**Hand-over after the visit to the roofing and siding wholesaler**

They want long-bladed aviation snips for their own counters. Fitters trim flashing, siding and mesh on site, and short jaws leave a step at every bite. We would supply 50,000 a year.

What they need:

- One-handed straight cuts in mild steel sheet up to 0.9 mm, and in aluminium and vinyl, clean right to the tips.
- At least 65 mm of cut per squeeze. The tips open at least 25 mm, to get over folded edges.
- No more than 300 N from the hand to finish a cut in the 0.9 mm steel at the tips, pushing 40 mm from the end of the grips.
- A hard squeeze of 356 N at that place bends nothing, even on stock that won't cut.
- Open, the grips span at most 155 mm over their outsides, again 40 mm from the end.
- They open by themselves when the hand relaxes. That adds no more than 10 N to the squeeze.
- They lock shut and unlock with the hand that holds them, and stay shut in a tool bag.
- Shut, they fit a pouch 340 mm long and 90 mm wide. Mass at most 520 g.
- They hang from the shop's 4 mm display hooks.
- 100,000 squeezes without a broken part. Blade wear can be taken up with ordinary spanners.
- Outdoor work with some rain; users will wipe and oil them.

We are a general hand-tool maker: forging, casting, presswork, machining, grinding, heat treatment, moulding, finishing and assembly, with the usual outside suppliers of fasteners, wire goods, powder parts and special steels.

---

## What the cut asks of the hand

The tips decide the hand force, because the lever is longest there. The edges cross at about 13° at the tips, so 0.9 mm steel with a shear strength of 320 MPa takes 0.9² × 320 / (2 × tan 13°) ≈ 560 N. At 100 mm from the pivot that is 56,000 N mm.

The second case is a 356 N squeeze on stock that won't cut. It loads every pin and lever, and sets their strength.

## Gaining force without a wider hand

Aviation snips put two levers in series. The handles turn on their own pivot, 23 mm behind the blade pivot, and draw the blade tails together by screws 54 mm behind the blade pivot and 12.5 mm off the centre line. Near shut the moment grows by 54 / (54 − 23) = 1.74. With the hand 140 mm behind the handle pivot, the cut takes 56,000 / (1.74 × 140) = 230 N. Spring and rubbing edges bring it to about 240 N.

| Choice | Alternative | Why it loses |
|---|---|---|
| Two levers, 305 mm long | Plain pair using all 340 mm, with the same edge | 56,000 / 198 = 283 N: close to the limit before friction, and no length left |
| Handle pivot at 23 mm | Pivot at 34 mm, ratio 2.7 | Only about 160 N, but even at 25 mm of tip opening the grips span 160 mm |
| Channel handles, holding each tail from both sides | Flat 6 mm bar beside each tail | The screw becomes a cantilever: 1,900 N × 5.9 mm gives about 560 MPa, against 240 MPa, and the bar twists |
| Bolt threaded into the rear blade, nut jammed behind | Bolt loose in both blades | It can turn with either blade, so the nut alone must keep the setting |

The handles swing 34° and the jaws 18.5°. The handle pivot is not fixed to the blades; it shifts 2.3 mm along the centre line, in a notch between the tails.

## Keeping long edges in contact

Each edge is a shallow arc, so the edges still cross at a useful angle at the tips. From 25 mm in front of the pivot each inner face leans toward the other blade, by 0.1 mm at the tip. With the bolt snug, the jaws spring each other back and the edges rub where they cross.

A 75° land, 1.9 mm high, does the shearing. Behind it a 34° bevel lets the sheet pass. The front land carries 36 teeth of 2 mm pitch, which stop the sheet from sliding out; the rear edge is plain.

At a 356 N squeeze each tail screw carries 356 × 140 / 31 ≈ 1,610 N near shut, and up to 356 × 140 / 26 ≈ 1,900 N wide open, where its lever is shorter. The tail is weakest just in front of the handle pivot, 13.9 mm high and 5.8 mm thick: 1,900 × 36 / 187 mm³ ≈ 370 MPa. With stock jammed at the tips, each jaw carries 1,900 × 51 / 100 ≈ 970 N there; beside the throat that gives 970 × 74 / 206 mm³ ≈ 350 MPa. Both are low for tool steel at 57 HRC.

## Two handles from one pressing

Each handle is a 1.6 mm channel, 10 mm wide inside. The two stand 1.7 mm apart sideways, so their ears interleave with 0.1 mm between them and one shape serves both sides. A 5.8 mm tail and a 4.1 mm spacer fill the channel, with 0.1 mm of play.

The tang sees about 200 MPa at 356 N. Steel hardened to 36 HRC takes that easily.

## Opening, stopping and locking

A 1.8 mm wire torsion spring sits round the handle pivot and presses the two spacers apart. It gives about 10 N mm per degree and is wound 70° when shut: 700 / 140 = 5 N at the hand. Fully open, 36° remain, or 2.6 N.

Opening ends when the front of each handle's back meets a shoulder on its blade. Closing ends when a flat on each tail meets the other handle, about 3.6° past the latched position.

The latch turns on the upper tail screw and hooks a post on the lower one. The spring pulls the post into a seat behind a hump about 0.8 mm high. A squeeze of 2.8° lifts the post 1.5 mm, and the thumb swings the latch away. A curved spring washer keeps it parked.

## Pieces at 50,000 a year

This volume pays for dies and moulds.

| Piece | Material | Process | What it asks of the shape |
|---|---|---|---|
| Blades | Tool steel O1 | Blank, drill, harden, grind; rear blade tapped M8 | One outline for both; bevels that a wheel can leave |
| Handles | Steel C45 | Blank, press, trim, pierce, harden, blacken | Inside bend radius of two thicknesses; gently curved back |
| Spacers | Sintered steel | Press and sinter | Plain ring |
| Spring | Spring steel | Coil on a wire former | Room round its pin |
| Latch | Steel C45 | Progressive die, harden, nickel plate | Rib and tab clear of the edges |
| Pivot bolt, link screws, latch post | Bolt steel 23MnB4 | Cold head, roll threads, harden to class 10.9; bolt blackened, the rest nickel plated | Steps that suit heading; rolled neck on the post |
| Grip cores | PP | Injection mould | Drafted sleeve, open in front |
| Grip skins | TPE | Second shot over the core | 2° of draft |

Bought: one M8 locknut, three M4 locknuts to ISO 10511, three M4 washers to ISO 7089, and one DIN 137 A M6 spring washer.

The link nuts clamp their washers against screw shoulders, not against the channels. The post's shoulder is 13.5 mm long in a 13.2 mm channel, so its nut can't pinch the blade's tail.

## Putting it together with the spring slack

1. Lay the front blade, a spacer and the spring in the upper handle.
2. Join the rear blade, a spacer and the lower handle with the latch post, washer and nut.
3. Interleave the halves with the handles spread about 70°, where the spring is slack.
4. Fit the screw with latch and spring washer, then the handle pivot screw, each with washer and nut.
5. Squeeze and latch. The blade holes line up; screw the pivot bolt into the rear blade.
6. Turn the bolt until the edges rub and the spring still opens the jaws. Jam the nut and make a test cut.
7. Push the grips on until the tang's barbs snap into the core windows.

## Check against the customer's list

| Target | Verdict |
|---|---|
| 0.9 mm steel, aluminium and vinyl, clean to the tips | To be tested; the edges overlap by 2 mm at the tips when shut |
| Cut at least 65 mm | Met: about 76 mm of full land |
| Tip opening at least 25 mm | Met: 30 mm between the edges |
| Hand force at most 300 N | Met by calculation: 240 N at the tips; link friction to be tested |
| 356 N bends nothing | To be tested at the pivot bolt: with stock jammed 24 mm from the pivot and the jaws wide open it carries 1,900 × (1 + 51 / 24) ≈ 5.9 kN and sees about 850 MPa, against a yield of 940 MPa. Met by calculation elsewhere: tang 200 MPa, blade tail 370 MPa, jaw 350 MPa, tail screws 240 MPa |
| Span at most 155 mm | Met: 138 mm |
| Opens itself, at most 10 N | Force met by calculation: 2.6 N open, 5 N shut. Opening to be tested: near full opening the spring leaves only 360 × 51 / 26 ≈ 700 N mm at the jaws to overcome the rubbing, which depends on the bolt setting |
| One-handed lock, stays shut in a bag | The 1.5 mm lift clears the 0.8 mm hump; one-handed use, shaking and drops to be tested |
| Pouch 340 × 90 mm | Met: 304.5 × 80 mm |
| At most 520 g | Met: 470 g |
| 4 mm hook | Met: 4.5 mm eye |
| 100,000 squeezes | To be tested |
| Wear taken up with spanners | Met: slacken the nut, turn the bolt, jam the nut |
| Outdoor use | To be tested |

The spring is the weak spot. Its wire sees 32 × 707 / (π × 1.8³) ≈ 1,235 MPa when latched, before the extra from coil curvature, so its life is marginal. That stays open: before release its fatigue life must be worked out with the curvature, and the first samples need cycling. If it falls short, the spring needs another coil, and the channels more width to take it. The pivot bolt has little margin when stock jams at the throat; if it bends in the test, it must be made thicker, with both blades' holes to match.

The pivot's play is set by hand on each tool, so assembly needs a feel for it. The polished blades have only oil against rust. A span of 138 mm is still wide for a small hand; it is the price of the force gain and the tip opening.

design.py (build123d, millimetres) builds the pieces and their assembly, and ends with product, the parts list, where each made piece names the folder of its shop programs. Its other words: bodies: what moves as one, the first standing still; joins: how the copies of a body hold; joints: a tree, each at 0 in the pose drawn; after: joints that move first; holds_by: the pair that keeps a setting, or hand, or load; stops: copies that meet at the end of a range; loops: pins that close a linkage; springs: their two ends; order: each copy with the way it comes from, and how far; show: about six seconds of the product at work; stands: false if it is held, hung or bolted down; in_place: wound, tied or threaded where it sits; yearly: how many are made in a year; spec: the ratings, loads, sizes and flows of such a product; aside: pushed off its place meanwhile.

FILE: design.py
"""Long-blade compound-leverage snips, lying flat, shut and latched."""

import math

from build123d import *


# Linkage. The blade pivot is the origin, the jaws point to -x, and the blades meet at z = 0.
HANDLE_PIVOT = 23  # behind the blade pivot
TAIL_X, TAIL_Y = 54, 12.5  # tail screws
ARM = TAIL_X - HANDLE_PIVOT
PIVOT_HOLE, PIVOT_SINK, LINK_HOLE = 8.5, 9, 6  # the front blade's bore, the mouth of the rear blade's M8 thread, and the link holes
OPEN, SQUEEZE = 34, 2.8  # swing of the handles, each way from the latched position
LATCH_PARK, LATCH_SWING = 98, 278  # the latch is parked along the handle; it can swing on to the handle pivot

# Blades. Both come from one blank, the rear one turned over. Arcs are given by three points.
PLATE_T, BLADE_T, JAW_T = 6, 5.8, 5.3  # as blanked, and as ground
INNER_STOCK = PLATE_T - BLADE_T
SET_FROM, JAW_SET = -25, 0.1  # from here each jaw leans toward the other, by so much at its tip: the edges rub with 13 to 40 N where they cross
SPRUNG = 0.04  # the bolt holds the bosses together, so the shut jaws bend each other back; drawn as a tilt of so many degrees
EDGE = (-20.5, 3), (-55, 3.7), (-100.5, 1)
JAW_BACK = (-100.5, -2.4), (-58, -11.2), (-12, -16.5)
SHOULDER_X, ROOT_R = 49.3, 0.6  # opening ends when the front of the handle's back meets this shoulder
TAIL_BACK = (SHOULDER_X, 23.8), (14, 21), EDGE[0]
TAIL_CREST = (55.5, 21.7), (SHOULDER_X, 22.1)  # from inside the handle to the shoulder's root
TIP, THROAT_R, BOSS_R, HEEL_R = (-102, -0.7), 5, 14.2, 36
JAW_ROUND, TAIL_ROUND, CREST_ROUND = 1.5, 2, 3
NOTCH_R, TAIL_WAIST = 8.8, (36, 9.5)
TAIL_R, STOP_L, STOP_SLANT = 9.5, 8, 8.5  # closing ends when this flat on the tail meets the other handle's cheek
BEVEL_Z, BEVEL_ANGLE, LAND_ANGLE = 1.5, 34, 75  # the relief bevel, and under it the steep land that shears
BEVEL_FROM, LAND_FROM, WHEEL_R, LAND_TILT = 5.5, 3.5, 1, 20  # so far from the throat each starts to run out, in the cone of its wheel
TEETH, TOOTH_PITCH, TOOTH_DEPTH = 36, 2, 0.5  # on the front blade; the rear edge is plain
BLEND_AT, BLEND_SLANT, BLEND_ANGLE = (-14, -8.5), 38, 10  # where the jaw's face rises to the boss

# Handle, pressed soft and then hardened. Its origin is the handle pivot, in the middle of the channel.
SHEET_T, CHANNEL_W, BEND_R, EAR_GAP = 1.6, 10, 3.2, 0.1
HANDLE_W = CHANNEL_W + 2 * SHEET_T
STAGGER = (SHEET_T + EAR_GAP) / 2  # each channel stands off the cutting plane, so that the ears interleave
TAIL_PLAY, SPACER_D, SPACER_BORE = 0.1, 10, 6.1  # each tail runs between its handle's outer cheek and a spacer
SPACER_L = CHANNEL_W - BLADE_T - TAIL_PLAY
EAR_R, EAR_Y = 8, 1
BACK_START, BACK_FALL = (28, 25.1), 7.5
KNEE_X, KNEE_R, TANG_RISE, TANG_END = 66, 120, 3, 171
TANG_AXIS, TANG_TAPER = 4, 0.6  # the way that the grip goes on, and how the tang's cheeks close in toward its end
EAR_EDGE = (-1.5, 8.9), (4, 10), (27.4, 20.3)
CHEEK_EDGE = (1.5, -6.9), (71, 7), (112, 13.7), (TANG_END, 18.5)  # inside the grip
BARBS, BARB_FROM, BARB_PITCH, BARB_L, BARB_H = 3, 12, 10, 3, 0.6  # on the tang's steep edge; they snap into windows in the grip's core
WINDOW_L, WINDOW_Z = 4, 4.5  # such a window, across the core's corner; the skin fills it

# Grips, in the handle's coordinates. Rows: x, inner y, outer y, half thickness
# Each is a rubber skin moulded over a hard core, which holds the tang and stiffens the guard.
THUMB_ROWS = [(62, 2.5, 23.5, 10.2), (73, 3.7, 23.8, 10.2), (85, 5.6, 24.5, 10.4), (100, 8, 26.1, 10.5), (115, 9.8, 27.6, 10.5),
              (130, 10.6, 28.2, 10.5), (145, 11, 28.5, 10.5), (158, 11.3, 28.6, 10.3), (171, 11.6, 28.6, 10)]
FINGER_ROWS = [(62, 2.5, 23.5, 10.2), (73, 3.6, 23.4, 10.2), (85, 5.6, 23.8, 10.4), (100, 8.2, 27.4, 10.5), (115, 10.3, 29.6, 10.5),
               (130, 11.3, 30.2, 10.5), (145, 11.5, 30.6, 10.5), (158, 12.4, 30.8, 10.3), (171, 14, 30.8, 10)]
CORE_T, CORE_FLOOR, CORE_R, CORE_DRAFT = 1.5, 3, 2, 1  # the core's wall, end wall and edges
FIN_T, FIN_DRAFT, FIN_SKIN = 4.4, 10, 1.3  # its fin in the guard
GRIP_DRAFT, GUARD_FULL = 2, 0.7
COLLAR_AT, COLLAR_SLANT, COLLAR_W, COLLAR_H, COLLAR_T = (69, 13), 32, 24.4, 23.6, 3.6
# Guard rows: y, front x, rear x, half thickness.
THUMB_GUARD = [(18, 68, 90, 7.6), (22.5, 69, 85.5, 6.8), (25.5, 72, 81.8, 5.8), (29, 73.9, 80.5, 5),
               (33, 74.4, 79.4, 4.2), (36.5, 74.7, 78.4, 3.3), (38.3, 75.6, 77.4, 1.8)]
FINGER_GUARD = [(19, 80, 110, 7.6), (23.5, 84.5, 107, 6.8), (27, 88.5, 102.5, 5.8), (31, 90.2, 98.8, 5),
                (35, 90.8, 97.2, 4.2), (39.5, 91.5, 95.6, 3.3), (41.5, 92.6, 94.4, 1.8)]
PANEL_AT, PANEL_L, PANEL_W, PANEL_R, PANEL_SLANT, PANEL_TILT = (106, 16, 9.6), 44, 6, 2.5, 7, 1.5  # thumb scoop, running out in front
EYE_AT, EYE_R, EYE_HOLE, EYE_T = (168, 10.5), 6, 4.5, 4
GRIP_SQUEEZE = 0.05  # the pocket is so much under the tang on each side

# Latch. Its origin is its pivot, on its underside.
LATCH_T, TAB_R, TAB_H = 1.2, 1.8, 9
LATCH_ROLL = 0.4  # its upper edges are rounded by the die and by tumbling
WASHER_D, WASHER_BORE, WASHER_T, WASHER_GAP = 11, 6.4, 0.5, 0.8  # DIN 137 A M6 spring washer, 1.1 high when free: about 100 N
LATCH_R, WAIST_LEFT, WAIST_RIGHT = 6.3, (-4.8, -9), (4.2, -12)
CHIN, NOSE, HEEL = (-6.3, -16.5), (-6.2, -27.5), (-2.7, -33.1)
SEAT_R, HUMP_ANGLE = 2.75, -140  # a ramp leads from the nose over a hump into the post's seat
POST_LIFT = 1.7  # the slot leaves the post room to lift as the handles are squeezed
TAB_SLANT, TAB_ROOT, TAB_FROM, TAB_TO = 26, 4.9, -5.5, 4.4  # thumb tab, from the post
RIB_AT, RIB_L, RIB_W, RIB_H = (-0.5, -11.5), 6.4, 2, 0.8

# Screws. The origin is under the head.
HEAD_D, HEAD_RIM, HEAD_H = 9, 1, 3
CROSS_L, CROSS_W, CROSS_CORE, CROSS_DEPTH = 4.8, 1, 2.3, 2.2  # type H recess No. 2, with straight flanks
SHOULDER_D, THREAD_D, THREAD_L = 5.88, 4, 7  # M4
UNDERCUT_D, UNDERCUT_L = 3.1, 0.8
SHIM_D, SHIM_BORE, SHIM_T = 9, 4.3, 0.8  # ISO 7089 M4 washer, which the nut clamps against the shoulder
POST_D, POST_NECK, NECK_PLAY = 6.6, 5.3, 0.6  # the post's collar, and the neck that the latch hooks
POST_PLAY = 0.3  # the post's shoulder stands proud of the channel, so that its nut can't clamp the blade's tail
SHOULDER_L = HANDLE_W + WASHER_GAP + LATCH_T
POST_SHOULDER_L = HANDLE_W + POST_PLAY
NECK_L = LATCH_T + 2 * NECK_PLAY + POST_PLAY
POST_L = 2 * STAGGER + WASHER_GAP + LATCH_T + NECK_PLAY
BOLT_AF, BOLT_HEAD = 12, 4  # for a 12 mm spanner
# The front blade turns on the bolt's shank. The bolt screws into the rear blade until the edges rub, and the nut is jammed against that blade.
BOLT_SHANK, BOLT_PLAIN, BOLT_THREAD, BOLT_L = 8.4, 5.2, 8, 22  # M8
BOLT_BLANK, BOLT_PITCH = 7.19, 1.25  # the thread runs out over one pitch, in the rear blade's countersink

# Torsion spring of music wire. Its legs press the spacers on the tail screws apart; free, they stand PRELOAD degrees wider.
WIRE, COIL_R, COIL_PITCH, COILS, HOOK_ANGLE, PRELOAD = 1.8, 7.5, 1.81, 3, 45, 70
HOOK_R = (SPACER_D + WIRE) / 2
COIL_X = HANDLE_PIVOT + COIL_R - (SHOULDER_D + WIRE) / 2  # the legs draw the coil back until it bears on the handle pivot
LEG = math.sqrt((TAIL_X - COIL_X) ** 2 + TAIL_Y**2 - (COIL_R + HOOK_R) ** 2)
LEG_ANGLE = math.degrees(math.atan2(TAIL_Y, TAIL_X - COIL_X) - math.atan2(COIL_R + HOOK_R, LEG))
WRAP = 360 * COILS + 180 - 2 * LEG_ANGLE
COIL_H = COIL_PITCH * WRAP / 360


def tan(degrees):
    return math.tan(math.radians(degrees))


def polar(length, degrees):
    return Vector(length, 0).rotate(Axis.Z, degrees)


def blade_outline():
    tail = Vector(TAIL_X, TAIL_Y)
    toe, heel = (tail + polar(TAIL_R, -90 - STOP_SLANT) + polar(u, -STOP_SLANT) for u in (-STOP_L / 2, STOP_L / 2))
    notch, chin = Vector(BOSS_R + NOTCH_R, NOTCH_R), polar(BOSS_R, -75)
    with BuildSketch() as outline:
        with BuildLine():
            ThreePointArc(*EDGE)
            ThreePointArc(EDGE[2], TIP, JAW_BACK[0])
            ThreePointArc(*JAW_BACK)
            RadiusArc(JAW_BACK[2], chin, -HEEL_R)
            RadiusArc(chin, (BOSS_R, 0), -BOSS_R)
            RadiusArc((BOSS_R, 0), notch, NOTCH_R)
            ThreePointArc(notch, TAIL_WAIST, toe)
            Line(toe, heel)
            ThreePointArc(heel, tail + (TAIL_R, 0), TAIL_CREST[0])
            FilletPolyline(*TAIL_CREST, TAIL_BACK[0], radius=ROOT_R)
            ThreePointArc(*TAIL_BACK)
        make_face()
        fillet(outline.vertices().sort_by_distance(EDGE[0])[0], THROAT_R)
    return outline.sketch


def wheel_path(arc, before, after):
    """An arc of the outline, drawn on past its ends by so many millimetres."""
    edge = Edge.make_three_point_arc(*arc)
    centre = edge.arc_center
    start, end = edge @ 0 - centre, edge @ 1 - centre
    turn = math.copysign(math.degrees(1 / edge.radius), start.cross(end).Z)
    return Edge.make_three_point_arc(centre + start.rotate(Axis.Z, -before * turn), edge @ 0.5, centre + end.rotate(Axis.Z, after * turn))


def across(path):
    """The plane across the start of a path: x points left, into the metal, and y up."""
    return Plane(path @ 0, x_dir=(path % 0).rotate(Axis.Z, 90), z_dir=path % 0)


BEVEL_PATH, LAND_PATH = wheel_path(EDGE, -BEVEL_FROM, 4), wheel_path(EDGE, -LAND_FROM, 4)  # from the throat out past the tip
CREST_PATH = Edge.make_line(2 * Vector(TAIL_CREST[0]) - TAIL_CREST[1], TAIL_CREST[1])
ROUNDED_BACKS = [(wheel_path(JAW_BACK, 4, 16), JAW_T, JAW_ROUND), (wheel_path(TAIL_BACK, 1.2, 1.2), BLADE_T, TAIL_ROUND),
                 (CREST_PATH, BLADE_T, CREST_ROUND)]
SET_SLOPE = JAW_SET / (SET_FROM - TIP[0])


def plain_blade():
    """What both blades share: outline, tail hole, set, rounded backs, bevel and land."""
    step = BLADE_T - JAW_T
    with BuildPart() as blade:
        extrude(Pos(0, 0, -INNER_STOCK) * blade_outline(), PLATE_T)
        with Locations((TAIL_X, TAIL_Y)):
            Hole(LINK_HOLE / 2)
        # Inner face, with the jaw's set
        with BuildSketch(Plane.XZ):
            Polygon((100, 0), (SET_FROM, 0), (SET_FROM - 100, -100 * SET_SLOPE), (SET_FROM - 100, -1), (100, -1), align=None)
        extrude(amount=50, both=True, mode=Mode.SUBTRACT)
        # Jaw face, and its blend into the boss
        with BuildSketch(Plane((*BLEND_AT, JAW_T), x_dir=polar(1, 90 - BLEND_SLANT), z_dir=polar(1, -BLEND_SLANT))):
            Polygon((-100, 0), (0, 0), (2 * step / tan(BLEND_ANGLE), 2 * step), (-100, 2 * step), align=None)
        extrude(amount=100, both=True, mode=Mode.SUBTRACT)
        # Rounded backs
        for path, top, radius in ROUNDED_BACKS:
            with BuildSketch(across(path)):
                with Locations((radius - 0.02, top - radius + 0.02)):
                    Rectangle(radius + 1, radius + 1, align=(Align.MAX, Align.MIN))
                    Circle(radius, mode=Mode.SUBTRACT)
            sweep(path=path, mode=Mode.SUBTRACT)
        # Relief bevel and land; toward the throat each runs out in the wheel's cone
        for path, z, angle, tilt in ((BEVEL_PATH, BEVEL_Z, BEVEL_ANGLE, 0), (LAND_PATH, -INNER_STOCK, LAND_ANGLE, LAND_TILT)):
            spindle = across(path) * Pos(0, z) * Rot(0, 0, tilt) * Pos(-WHEEL_R, 0)
            with BuildSketch(Plane(spindle)) as wheel:
                Polygon((0, 0), (WHEEL_R, 0), (WHEEL_R + PLATE_T / tan(angle - tilt), PLATE_T), (0, PLATE_T), align=None)
            sweep(path=path, mode=Mode.SUBTRACT)
            revolve(wheel.sketch, spindle.y_axis, 180, mode=Mode.SUBTRACT)
    return blade.part


def serration():
    """The teeth from the throat to the tip: crests on the edge's arc, gullets inside it."""
    return [BEVEL_PATH @ (k * TOOTH_PITCH / 2 / BEVEL_PATH.length) + (0, -TOOTH_DEPTH if k % 2 else 0.02) for k in range(2 * TEETH + 1)]


def make_blade():
    teeth = serration()
    lean = Vector(0, -1, tan(LAND_ANGLE))
    with BuildPart() as blade:
        add(plain_blade())
        with Locations((0, 0)):
            Hole(PIVOT_HOLE / 2)
        with BuildSketch(Plane.XY.offset(-INNER_STOCK)):
            Polygon(teeth[0] + (0, 4), teeth[-1] + (0, 6), *teeth[::-1], align=None)
        extrude(amount=PLATE_T, dir=lean, mode=Mode.SUBTRACT)
    return blade.part


def make_rear_blade():
    with BuildPart() as blade:
        add(plain_blade())
        with Locations(Rot(180, 0, 0)):
            CounterSinkHole(BOLT_THREAD / 2, PIVOT_SINK / 2, counter_sink_angle=90)  # M8
    return blade.part


def back_line():
    knee = Vector(KNEE_X, BACK_START[1] - (KNEE_X - BACK_START[0]) * tan(BACK_FALL))
    with BuildLine() as back:
        FilletPolyline(knee - polar(90, -BACK_FALL), knee, knee + polar(120, TANG_RISE), radius=KNEE_R)
    return back.wire()


def channel(inset, depth=45, taper=TANG_TAPER):
    """All that the handle's back and cheeks enclose, inset from their outside. Behind the knee it tapers."""
    *front, tang = back_line().order_edges()

    def section(path, at, width):
        with BuildSketch(Plane(path @ at, x_dir=(0, 0, 1), z_dir=path % at)) as trough:
            with Locations((0, inset)):
                Rectangle(width - 2 * inset, depth - inset, align=(Align.CENTER, Align.MIN))
            fillet(trough.vertices().group_by(Axis.Y)[0], BEND_R + SHEET_T - inset)
        return trough.sketch

    with BuildPart() as body:
        sweep(section(front[0], 0, HANDLE_W), Wire(front))
        loft([section(tang, 0, HANDLE_W), section(tang, 1, HANDLE_W - 2 * tang.length * tan(taper))], ruled=True)
    return body.part


def cheek_outline():
    front = Vector(EAR_EDGE[2]) + polar(12, 90 - BACK_FALL)
    with BuildSketch() as cheek:
        with BuildLine():
            ThreePointArc(CHEEK_EDGE[0], (-EAR_R, EAR_Y), EAR_EDGE[0])
            FilletPolyline(*EAR_EDGE, radius=20)
            Polyline(EAR_EDGE[2], front, (TANG_END, front.Y), *CHEEK_EDGE[::-1])
        make_face()
    return cheek.sketch


def barbs():
    """The steep face of each barb; x points along the tang's edge."""
    start, end = map(Vector, CHEEK_EDGE[1:3])
    return [Plane(start, x_dir=end - start, z_dir=(0, 0, 1)).location * Pos(BARB_FROM + k * BARB_PITCH, 0) for k in range(BARBS)]


def barbed_cheek():
    with BuildSketch() as cheek:
        add(cheek_outline())
        with Locations(barbs()):
            Polygon((0, 1), (0, -BARB_H), (2 * BARB_L, BARB_H), align=None)
    return cheek.sketch


def make_handle():
    with BuildPart() as handle:
        add(channel(0))
        add(channel(SHEET_T), mode=Mode.SUBTRACT)
        extrude(barbed_cheek(), HANDLE_W, both=True, mode=Mode.INTERSECT)
        with Locations((0, 0), (ARM, TAIL_Y)):
            Hole(LINK_HOLE / 2)
    return handle.part


MOUTH = Plane(COLLAR_AT, x_dir=polar(1, 90 + COLLAR_SLANT), z_dir=polar(1, COLLAR_SLANT))
CORE_END = Vector(CHEEK_EDGE[-1]) + Vector(CORE_FLOOR, -CORE_T).rotate(Axis.Z, TANG_AXIS)


def oval(plane, low, high, half, full=1):
    """A grip's section from low to high on the plane; its flanks lean in from the parting."""
    mid, reach, lean = (low + high) / 2, full * (high - low) / 2, half * tan(GRIP_DRAFT)
    crown = half * 16 / (10 + 5 * full)
    with BuildSketch(plane) as section:
        with BuildLine():
            for v in (crown, -crown):
                Bezier((low, 0), (low + lean, full * v), (mid - reach + lean, v), (mid + reach - lean, v), (high - lean, full * v), (high, 0))
        make_face()
    return section.sketch


def pocket():
    with BuildPart() as room:
        add(channel(GRIP_SQUEEZE))
        extrude(Pos(0, GRIP_SQUEEZE) * cheek_outline(), HANDLE_W, both=True, mode=Mode.INTERSECT)
    return room.part


def core(guard):
    """What both cores share: a wall round the tang, a fin for the guard, and windows for the barbs."""
    rim, fin = [Vector(corner) - (0, CORE_T) for corner in CHEEK_EDGE[:-1]], guard[:-2]
    with BuildPart() as sleeve:
        with BuildSketch():
            Polygon(*rim, CORE_END, CORE_END + polar(25, 90 + TANG_AXIS), (rim[0].X, 40), align=None)
        extrude(amount=HANDLE_W / 2 + CORE_T, taper=CORE_DRAFT)
        fillet(sleeve.edges().group_by(Axis.Z)[-1], CORE_R)
        add(channel(-CORE_T, taper=0), mode=Mode.INTERSECT)
        with BuildSketch():
            Polygon(*[(rear - FIN_SKIN, y) for y, _, rear, _ in fin], *[(front + FIN_SKIN, y) for y, front, *_ in fin[::-1]], align=None)
        extrude(amount=FIN_T / 2, taper=FIN_DRAFT)
        with BuildSketch(Plane.XY.offset(WINDOW_Z)):
            with Locations(barbs()):
                Polygon((0, 0.5), (0, -3), (WINDOW_L, -3), (WINDOW_L, 0.5), align=None)
        extrude(amount=5, taper=-CORE_DRAFT, mode=Mode.SUBTRACT)
        mirror(about=Plane.XY)
        split(bisect_by=MOUTH)
        add(pocket(), mode=Mode.SUBTRACT)
    return sleeve.part


def make_thumb_core():
    return core(THUMB_GUARD)


def make_finger_core():
    with BuildPart() as sleeve:
        # Hanging eye
        with BuildSketch():
            with Locations(Vector(EYE_AT) + (0, 1.5)):
                SlotCenterToCenter(3, 2 * EYE_R, rotation=90)
            with Locations(EYE_AT):
                Circle(EYE_HOLE / 2, mode=Mode.SUBTRACT)
        extrude(amount=EYE_T / 2, both=True, taper=GRIP_DRAFT)
        add(pocket(), mode=Mode.SUBTRACT)
        add(core(FINGER_GUARD))
    return sleeve.part


def skin(rows, guard, insert):
    """What both skins share: body, slanted collar and guard, moulded round the core."""
    end, low, high, _ = rows[-1]
    middle = Vector(end, (low + high) / 2)
    sections = [oval(Plane.YZ.offset(x), *row) for x, *row in rows]
    with BuildPart() as grip:
        loft(sections)
        revolve(sections[-1].face().split(Plane(middle, z_dir=(0, -1, 0))), Axis(middle, (0, 0, 1)), 180)
        split(bisect_by=MOUTH.offset(COLLAR_T / 2))
        extrude(oval(MOUTH, -COLLAR_W / 2, COLLAR_W / 2, COLLAR_H / 2), COLLAR_T, dir=MOUTH.z_dir)
        loft([oval(Plane.XZ.offset(-y), *row, GUARD_FULL) for y, *row in guard])
        add(pocket(), mode=Mode.SUBTRACT)
        add(insert, mode=Mode.SUBTRACT)
    return grip.part


def make_thumb_grip():
    floor = Plane(Pos(PANEL_AT) * Rot(0, 0, PANEL_SLANT) * Rot(0, PANEL_TILT, 0))
    with BuildPart() as grip:
        add(skin(THUMB_ROWS, THUMB_GUARD, make_thumb_core()))
        for rise in (0, 2):
            with BuildSketch(floor.offset(rise)):
                RectangleRounded(PANEL_L + 2 * rise, PANEL_W + 2 * rise, PANEL_R + rise)
        loft(mode=Mode.SUBTRACT)
    return grip.part


def make_finger_grip():
    return skin(FINGER_ROWS, FINGER_GUARD, make_finger_core())


POST = Vector(0, -2 * TAIL_Y)
TAB = Pos(POST) * Rot(0, 0, -TAB_SLANT) * Pos(TAB_ROOT, 0)  # x points out, square to the thumb tab


def latch_outline():
    seat = POST + (0, SEAT_R - POST_NECK / 2)
    hump = seat + polar(SEAT_R, HUMP_ANGLE)
    lifted = seat + polar(POST_LIFT, 90 - TAB_SLANT)
    neck, toe = ((TAB * Pos(0, v)).position for v in (TAB_TO + LATCH_T, TAB_FROM - LATCH_T))
    left, right = polar(LATCH_R, 200), polar(LATCH_R, -22)
    with BuildSketch() as plate:
        with BuildLine():
            ThreePointArc(left, (0, LATCH_R), right)
            ThreePointArc(right, WAIST_RIGHT, neck)
            Polyline(neck, toe, HEEL, NOSE, hump)
            bed = CenterArc(seat, SEAT_R, HUMP_ANGLE, -HUMP_ANGLE - TAB_SLANT)
            roof = CenterArc(lifted, SEAT_R, -TAB_SLANT, 90)
            Line(bed @ 1, roof @ 0)
            Line(roof @ 1, CHIN)
            ThreePointArc(CHIN, WAIST_LEFT, left)
        make_face()
        for corner, radius in ((CHIN, 1.5), (NOSE, 0.8), (HEEL, 1.5), (hump, 0.6)):
            fillet(plate.vertices().sort_by_distance(corner)[0], radius)
        Circle(LINK_HOLE / 2, mode=Mode.SUBTRACT)
    return plate.sketch

def make_latch():
    with BuildPart() as latch:
        extrude(latch_outline(), LATCH_T)
        fillet(latch.faces().sort_by(Axis.Z)[-1].outer_wire().edges().sort_by_distance(TAB.position)[1:], LATCH_ROLL)
        # Embossed rib
        for top, mode in ((LATCH_T + RIB_H, Mode.ADD), (RIB_H, Mode.SUBTRACT)):
            with BuildSketch(Plane.XY.offset(top - RIB_H)):
                with Locations(RIB_AT):
                    SlotOverall(RIB_L + 2 * RIB_H, RIB_W + 2 * RIB_H, rotation=90)
            extrude(amount=RIB_H, taper=45, mode=mode)
        # Thumb tab
        with BuildSketch(Plane(TAB * Pos(0, TAB_TO) * Rot(90, 0, 0))):
            with Locations((0, TAB_R + LATCH_T)):
                Circle(TAB_R + LATCH_T)
                Circle(TAB_R, mode=Mode.SUBTRACT)
                Rectangle(TAB_H, TAB_H, align=(Align.MIN, Align.MAX), mode=Mode.INTERSECT)
            with Locations((TAB_R, TAB_R + LATCH_T)):
                Rectangle(LATCH_T, TAB_H - TAB_R - LATCH_T, align=Align.MIN)
        extrude(amount=TAB_TO - TAB_FROM)
    return latch.part


def cross():
    with BuildSketch() as recess:
        Rectangle(CROSS_L, CROSS_W)
        Rectangle(CROSS_W, CROSS_L)
        Rectangle(CROSS_CORE, CROSS_CORE, rotation=45)
    return recess.sketch


def dome():
    return Edge.make_tangent_arc((0, HEAD_H), (1, 0), (HEAD_D / 2, HEAD_RIM))


def shoulder_screw(steps):
    """A domed head with a cross recess, plain steps (diameter, length), and an M4 end."""
    with BuildPart() as screw:
        with BuildSketch(Plane.XZ):
            with BuildLine():
                add(dome())
                Polyline((HEAD_D / 2, HEAD_RIM), (HEAD_D / 2, 0), (0, 0), (0, HEAD_H))
            make_face()
            z = 0
            for d, length in [*steps, (UNDERCUT_D, UNDERCUT_L), (THREAD_D, THREAD_L - UNDERCUT_L)]:
                with Locations((0, z)):
                    Rectangle(d / 2, length, align=(Align.MIN, Align.MAX))
                z -= length
        revolve(axis=Axis.Z)
        chamfer(screw.edges().sort_by(Axis.Z)[0], 0.5)
        extrude(Pos(0, 0, HEAD_H) * cross(), -CROSS_DEPTH, mode=Mode.SUBTRACT)
    return screw.part


LINK_STEPS = [(SHOULDER_D, SHOULDER_L)]
POST_STEPS = [(POST_NECK, NECK_L), (POST_D, POST_L - NECK_L), (SHOULDER_D, POST_SHOULDER_L)]


def make_link_screw():
    return shoulder_screw(LINK_STEPS)


def make_latch_post():
    return shoulder_screw(POST_STEPS)


def hexagon(flats, height):
    """A standard hexagon on z = 0, its upper corners chamfered."""
    with BuildPart() as body:
        with BuildSketch():
            RegularPolygon(flats / 2, 6, major_radius=False)
        extrude(amount=height)
        Cone(flats / 2 + height / tan(30), flats / 2, height, align=(Align.CENTER, Align.CENTER, Align.MIN), mode=Mode.INTERSECT)
    return body.part


def make_pivot_bolt():
    with BuildPart() as bolt:
        add(hexagon(BOLT_AF, BOLT_HEAD))
        for d, length in ((BOLT_SHANK, BOLT_PLAIN), (BOLT_BLANK, BOLT_PITCH), (BOLT_THREAD, BOLT_L - BOLT_PLAIN - BOLT_PITCH)):
            with BuildSketch(Plane.XY.offset(bolt.part.bounding_box().min.Z)):
                Circle(d / 2)
            extrude(amount=-length)
        chamfer(bolt.edges().sort_by(Axis.Z)[0], 0.8)
    return bolt.part


def locknut(d, flats, hex_h, height):
    # ISO 7040 or ISO 10511 locknut on the far side
    with BuildPart() as nut:
        add(hexagon(flats, hex_h))
        with Locations((0, 0, hex_h)):
            Cone(0.47 * flats, 0.4 * flats, height - hex_h, align=(Align.CENTER, Align.CENTER, Align.MIN))
        Hole(d / 2)
    return nut.part


def make_pivot_nut():
    return locknut(BOLT_THREAD, 13, 6.8, 9.2)


def make_link_nut():
    return locknut(THREAD_D, 7, 3.2, 5)


def washer(diameter, bore, thickness):
    with BuildPart() as ring:
        with BuildSketch():
            Circle(diameter / 2)
            Circle(bore / 2, mode=Mode.SUBTRACT)
        extrude(amount=thickness)
    return ring.part


def make_link_washer():
    return washer(SHIM_D, SHIM_BORE, SHIM_T)


def make_spacer():
    return washer(SPACER_D, SPACER_BORE, SPACER_L)


def make_wave_washer():
    # Its bow fills the gap and presses on latch and handle; it is drawn flat
    return washer(WASHER_D, WASHER_BORE, WASHER_T)


def spring_path():
    """From the hook on the upper tail screw, round the handle pivot, to the hook on the post."""
    start = polar(COIL_R, 90 + LEG_ANGLE) - (0, 0, COIL_H / 2)
    with BuildLine() as path:
        leg = Line(start + polar(LEG, LEG_ANGLE), start)
        hook = JernArc(leg @ 0, -(leg % 0), HOOK_R, HOOK_ANGLE)
        add(Edge.make_helix(COIL_PITCH, COIL_H, COIL_R, (0, 0, -COIL_H / 2)).rotate(Axis.Z, 90 + LEG_ANGLE))
        add([leg.rotate(Axis.X, 180), hook.rotate(Axis.X, 180)])
    return path.wire()


def make_spring():
    path = spring_path()
    with BuildPart() as spring:
        with BuildSketch(Plane(path @ 0, z_dir=path % 0)):
            Circle(WIRE / 2)
        sweep(path=path, is_frenet=True)
    return spring.part


# Heights above the bench
CUT_Z = BOLT_L - BLADE_T
TOP_Z = CUT_Z + STAGGER + HANDLE_W / 2  # face of the upper handle
LATCH_Z = TOP_Z + WASHER_GAP
POST_Z = TOP_Z - 2 * STAGGER + POST_L

if __name__ == "__main__":
    handle, screw = make_handle(), make_link_screw()
    over = Rot(180, 0, 0)
    front = Pos(0, 0, CUT_Z)
    rear = front * over
    sprung = Pos(BOSS_R, 0) * Rot(0, SPRUNG, 0) * Pos(-BOSS_R, 0)
    seat = Pos(HANDLE_PIVOT, 0, STAGGER)
    shoulders = [Pos(HANDLE_PIVOT, 0, TOP_Z - SHOULDER_L), Pos(TAIL_X, TAIL_Y, TOP_Z - HANDLE_W), Pos(TAIL_X, -TAIL_Y, POST_Z - POST_L - POST_SHOULDER_L)]
    assembly = Compound(children=[
        rear * sprung * make_rear_blade(),  # Rear blade-1
        front * sprung * make_blade(),  # Blade-1
        Pos(0, 0, BOLT_L) * Rot(0, 0, 40) * make_pivot_bolt(),  # Pivot bolt-1
        Pos(0, 0, CUT_Z - BLADE_T) * over * make_pivot_nut(),  # Pivot nut-1
        rear * seat * handle,  # Handle-1
        front * seat * handle,  # Handle-2
        *[side * Pos(TAIL_X, TAIL_Y, STAGGER - CHANNEL_W / 2) * make_spacer() for side in (rear, front)],  # Spacer
        rear * seat * make_finger_core(),  # Finger core-1
        front * seat * make_thumb_core(),  # Thumb core-1
        rear * seat * make_finger_grip(),  # Finger grip-1
        front * seat * make_thumb_grip(),  # Thumb grip-1
        Pos(COIL_X, 0, CUT_Z) * make_spring(),  # Spring-1
        Pos(HANDLE_PIVOT, 0, TOP_Z) * Rot(0, 0, 45) * screw,  # Link screw-1
        Pos(TAIL_X, TAIL_Y, LATCH_Z + LATCH_T) * screw,  # Link screw-2
        Pos(TAIL_X, -TAIL_Y, POST_Z) * make_latch_post(),  # Latch post-1
        *[end * over * make_link_washer() for end in shoulders],  # Link washer
        *[end * over * Pos(0, 0, SHIM_T) * make_link_nut() for end in shoulders],  # Link nut
        Pos(TAIL_X, TAIL_Y, TOP_Z + (WASHER_GAP - WASHER_T) / 2) * make_wave_washer(),  # Wave washer-1
        Pos(TAIL_X, TAIL_Y, LATCH_Z) * make_latch(),  # Latch-1
    ])

UP, DOWN = [0, 0, 1], [0, 0, -1]
HOOK = Vector(TAIL_X, TAIL_Y) + polar(HOOK_R, LEG_ANGLE + HOOK_ANGLE - 90)
TANG = polar(1, TANG_AXIS)
LOWER_HALF = ["Handle-1", "Rear blade-1", "Spacer-1", "Latch post-1", "Link washer-3", "Link nut-3"]

product = {
    "name": "Long-blade compound-leverage snips",
    "yearly": 50000,
    "stands": False,  # held in one hand
    "pieces": {
        "Blade": {"folder": "blade", "material": "tool steel O1", "finish": "polished steel"},
        "Rear blade": {"folder": "rear_blade", "material": "tool steel O1", "finish": "polished steel"},
        "Handle": {"folder": "handle", "material": "steel C45", "finish": "blackened steel"},
        "Spacer": {"folder": "spacer", "material": "sintered steel", "finish": "steel"},
        "Thumb core": {"folder": "thumb_core", "material": "PP", "finish": "black plastic"},
        "Finger core": {"folder": "finger_core", "material": "PP", "finish": "black plastic"},
        "Thumb grip": {"folder": "thumb_grip", "material": "TPE", "finish": "black rubber"},
        "Finger grip": {"folder": "finger_grip", "material": "TPE", "finish": "black rubber"},
        "Latch": {"folder": "latch", "material": "steel C45", "finish": "nickel"},
        "Spring": {"folder": "spring", "material": "spring steel", "finish": "blackened steel"},
        "Pivot bolt": {"folder": "pivot_bolt", "material": "bolt steel 23MnB4", "finish": "blackened steel"},
        "Link screw": {"folder": "link_screw", "material": "bolt steel 23MnB4", "finish": "nickel"},
        "Latch post": {"folder": "latch_post", "material": "bolt steel 23MnB4", "finish": "nickel"},
        "Pivot nut": {"bought": "ISO7040 M8"},
        "Link nut": {"bought": "ISO10511 M4"},
        "Link washer": {"bought": "ISO7089 M4"},
        "Wave washer": {"bought": "curved spring washer DIN 137 A M6", "material": "spring steel", "finish": "blackened steel"},
    },
    # Screws, spacers and washers float in their holes, and the spring lies between both handles; each is listed with one body
    "bodies": {
        "rear blade": ["Rear blade-1", "Pivot bolt-1", "Pivot nut-1"],
        "front blade": ["Blade-1"],
        "lower handle": ["Handle-1", "Finger core-1", "Finger grip-1", "Spacer-1", "Latch post-1", "Link washer-3", "Link nut-3", "Spring-1"],
        "upper handle": ["Handle-2", "Thumb core-1", "Thumb grip-1", "Spacer-2", "Link screw-1", "Link washer-1", "Link nut-1",
                         "Link screw-2", "Link washer-2", "Link nut-2", "Wave washer-1"],
        "latch": ["Latch-1"],
    },
    "joins": [["Finger core-1", "Handle-1", "snap"], ["Finger grip-1", "Finger core-1", "overmould"],
              ["Thumb core-1", "Handle-2", "snap"], ["Thumb grip-1", "Thumb core-1", "overmould"]],
    "joints": [
        {"name": "jaws", "type": "hinge", "on": "rear blade", "moves": "front blade", "at": [0, 0, CUT_Z], "axis": UP},
        {"name": "tail", "type": "hinge", "on": "rear blade", "moves": "lower handle", "at": [TAIL_X, -TAIL_Y, CUT_Z], "axis": UP},
        {"name": "handles", "type": "hinge", "on": "lower handle", "moves": "upper handle", "at": [HANDLE_PIVOT, 0, CUT_Z], "axis": UP,
         "range": [-SQUEEZE, OPEN], "after": {"latch": LATCH_PARK}},
        {"name": "latch", "type": "hinge", "on": "upper handle", "moves": "latch", "at": [TAIL_X, TAIL_Y, LATCH_Z], "axis": UP,
         "range": [0, LATCH_SWING], "after": {"handles": -SQUEEZE}, "holds_by": ["Wave washer-1", "Latch-1"]},
    ],
    "loops": [{"between": ["front blade", "upper handle"], "at": [TAIL_X, TAIL_Y, CUT_Z], "axis": UP}],
    "stops": [
        {"joint": "handles", "at": OPEN, "between": ["Handle-1", "Rear blade-1"]},
        {"joint": "handles", "at": OPEN, "between": ["Handle-2", "Blade-1"]},
        {"joint": "handles", "at": -SQUEEZE, "between": ["Handle-1", "Blade-1"]},
        {"joint": "handles", "at": -SQUEEZE, "between": ["Handle-2", "Rear blade-1"]},
        {"joint": "latch", "at": 0, "between": ["Latch-1", "Latch post-1"]},
        {"joint": "latch", "at": LATCH_SWING, "between": ["Latch-1", "Link screw-1"]},
    ],
    "springs": [{"copy": "Spring-1", "from": ["lower handle", [HOOK.X, -HOOK.Y, CUT_Z + COIL_H / 2]],
                 "to": ["upper handle", [HOOK.X, HOOK.Y, CUT_Z - COIL_H / 2]]}],
    "order": [
        {"put": ["Handle-2"]},
        {"put": ["Blade-1"], "from": [0, -1, 0], "travel": 60},
        {"put": ["Spacer-2"], "from": [0, -1, 0], "travel": 30},
        {"put": ["Spring-1"], "from": [0, -1, 0], "travel": 40},
        {"group": "lower half", "steps": [
            {"put": ["Handle-1"]},
            {"put": ["Rear blade-1"], "from": [0, 1, 0], "travel": 60},
            {"put": ["Spacer-1"], "from": [0, 1, 0], "travel": 30},
            {"put": ["Latch post-1"], "from": UP, "travel": 30},
            {"put": ["Link washer-3"], "from": DOWN, "travel": 15},
            {"put": ["Link nut-3"], "from": DOWN, "travel": 15}]},
        {"put": ["@lower half"], "from": [0, -1, 0], "travel": 70},
        {"group": "latch", "steps": [
            {"put": ["Link screw-2"]},
            {"put": ["Latch-1"], "from": DOWN, "travel": 35},
            {"put": ["Wave washer-1"], "from": DOWN, "travel": 30}]},
        {"put": ["@latch"], "from": UP, "travel": 30, "aside": {copy: [0, -20, 0] for copy in LOWER_HALF}},
        {"put": ["Link washer-2"], "from": DOWN, "travel": 15},
        {"put": ["Link nut-2"], "from": DOWN, "travel": 15},
        {"put": ["Link screw-1"], "from": UP, "travel": 30},
        {"put": ["Link washer-1"], "from": DOWN, "travel": 15},
        {"put": ["Link nut-1"], "from": DOWN, "travel": 15},
        {"put": ["Pivot bolt-1"], "from": UP, "travel": 30},
        {"put": ["Pivot nut-1"], "from": DOWN, "travel": 20},
        {"group": "finger grip", "steps": [{"put": ["Finger core-1"]}, {"put": ["Finger grip-1"], "in_place": "poured"}]},  # the second shot
        {"put": ["@finger grip"], "from": [TANG.X, -TANG.Y, 0], "travel": 115},
        {"group": "thumb grip", "steps": [{"put": ["Thumb core-1"]}, {"put": ["Thumb grip-1"], "in_place": "poured"}]},
        {"put": ["@thumb grip"], "from": [TANG.X, TANG.Y, 0], "travel": 115},
    ],
    "spec": {
        "size": [305, 80, None],
        "grams": 470,
        "work": [{"drive": "handles", "by": "hand", "out": "jaws", "travel": 20, "newtons": 56000}],  # N mm; 0.9 mm mild steel takes 560 N at the tips
        "loads": [{"on": "Thumb grip-1", "newtons": 356, "way": [0, -1, 0], "at": [HANDLE_PIVOT + 140, 28.5, CUT_Z]}],
    },
    "show": [
        {"move": {"handles": -SQUEEZE}, "seconds": 0.4},
        {"move": {"latch": LATCH_PARK}, "seconds": 0.7},
        {"move": {"handles": OPEN}, "seconds": 0.9},
        {"move": {"handles": 0}, "seconds": 1},
        {"move": {"handles": OPEN}, "seconds": 0.9},
        {"move": {"handles": -SQUEEZE}, "seconds": 1},
        {"move": {"latch": 0}, "seconds": 0.7},
        {"move": {"handles": 0}, "seconds": 0.4},
    ],
}
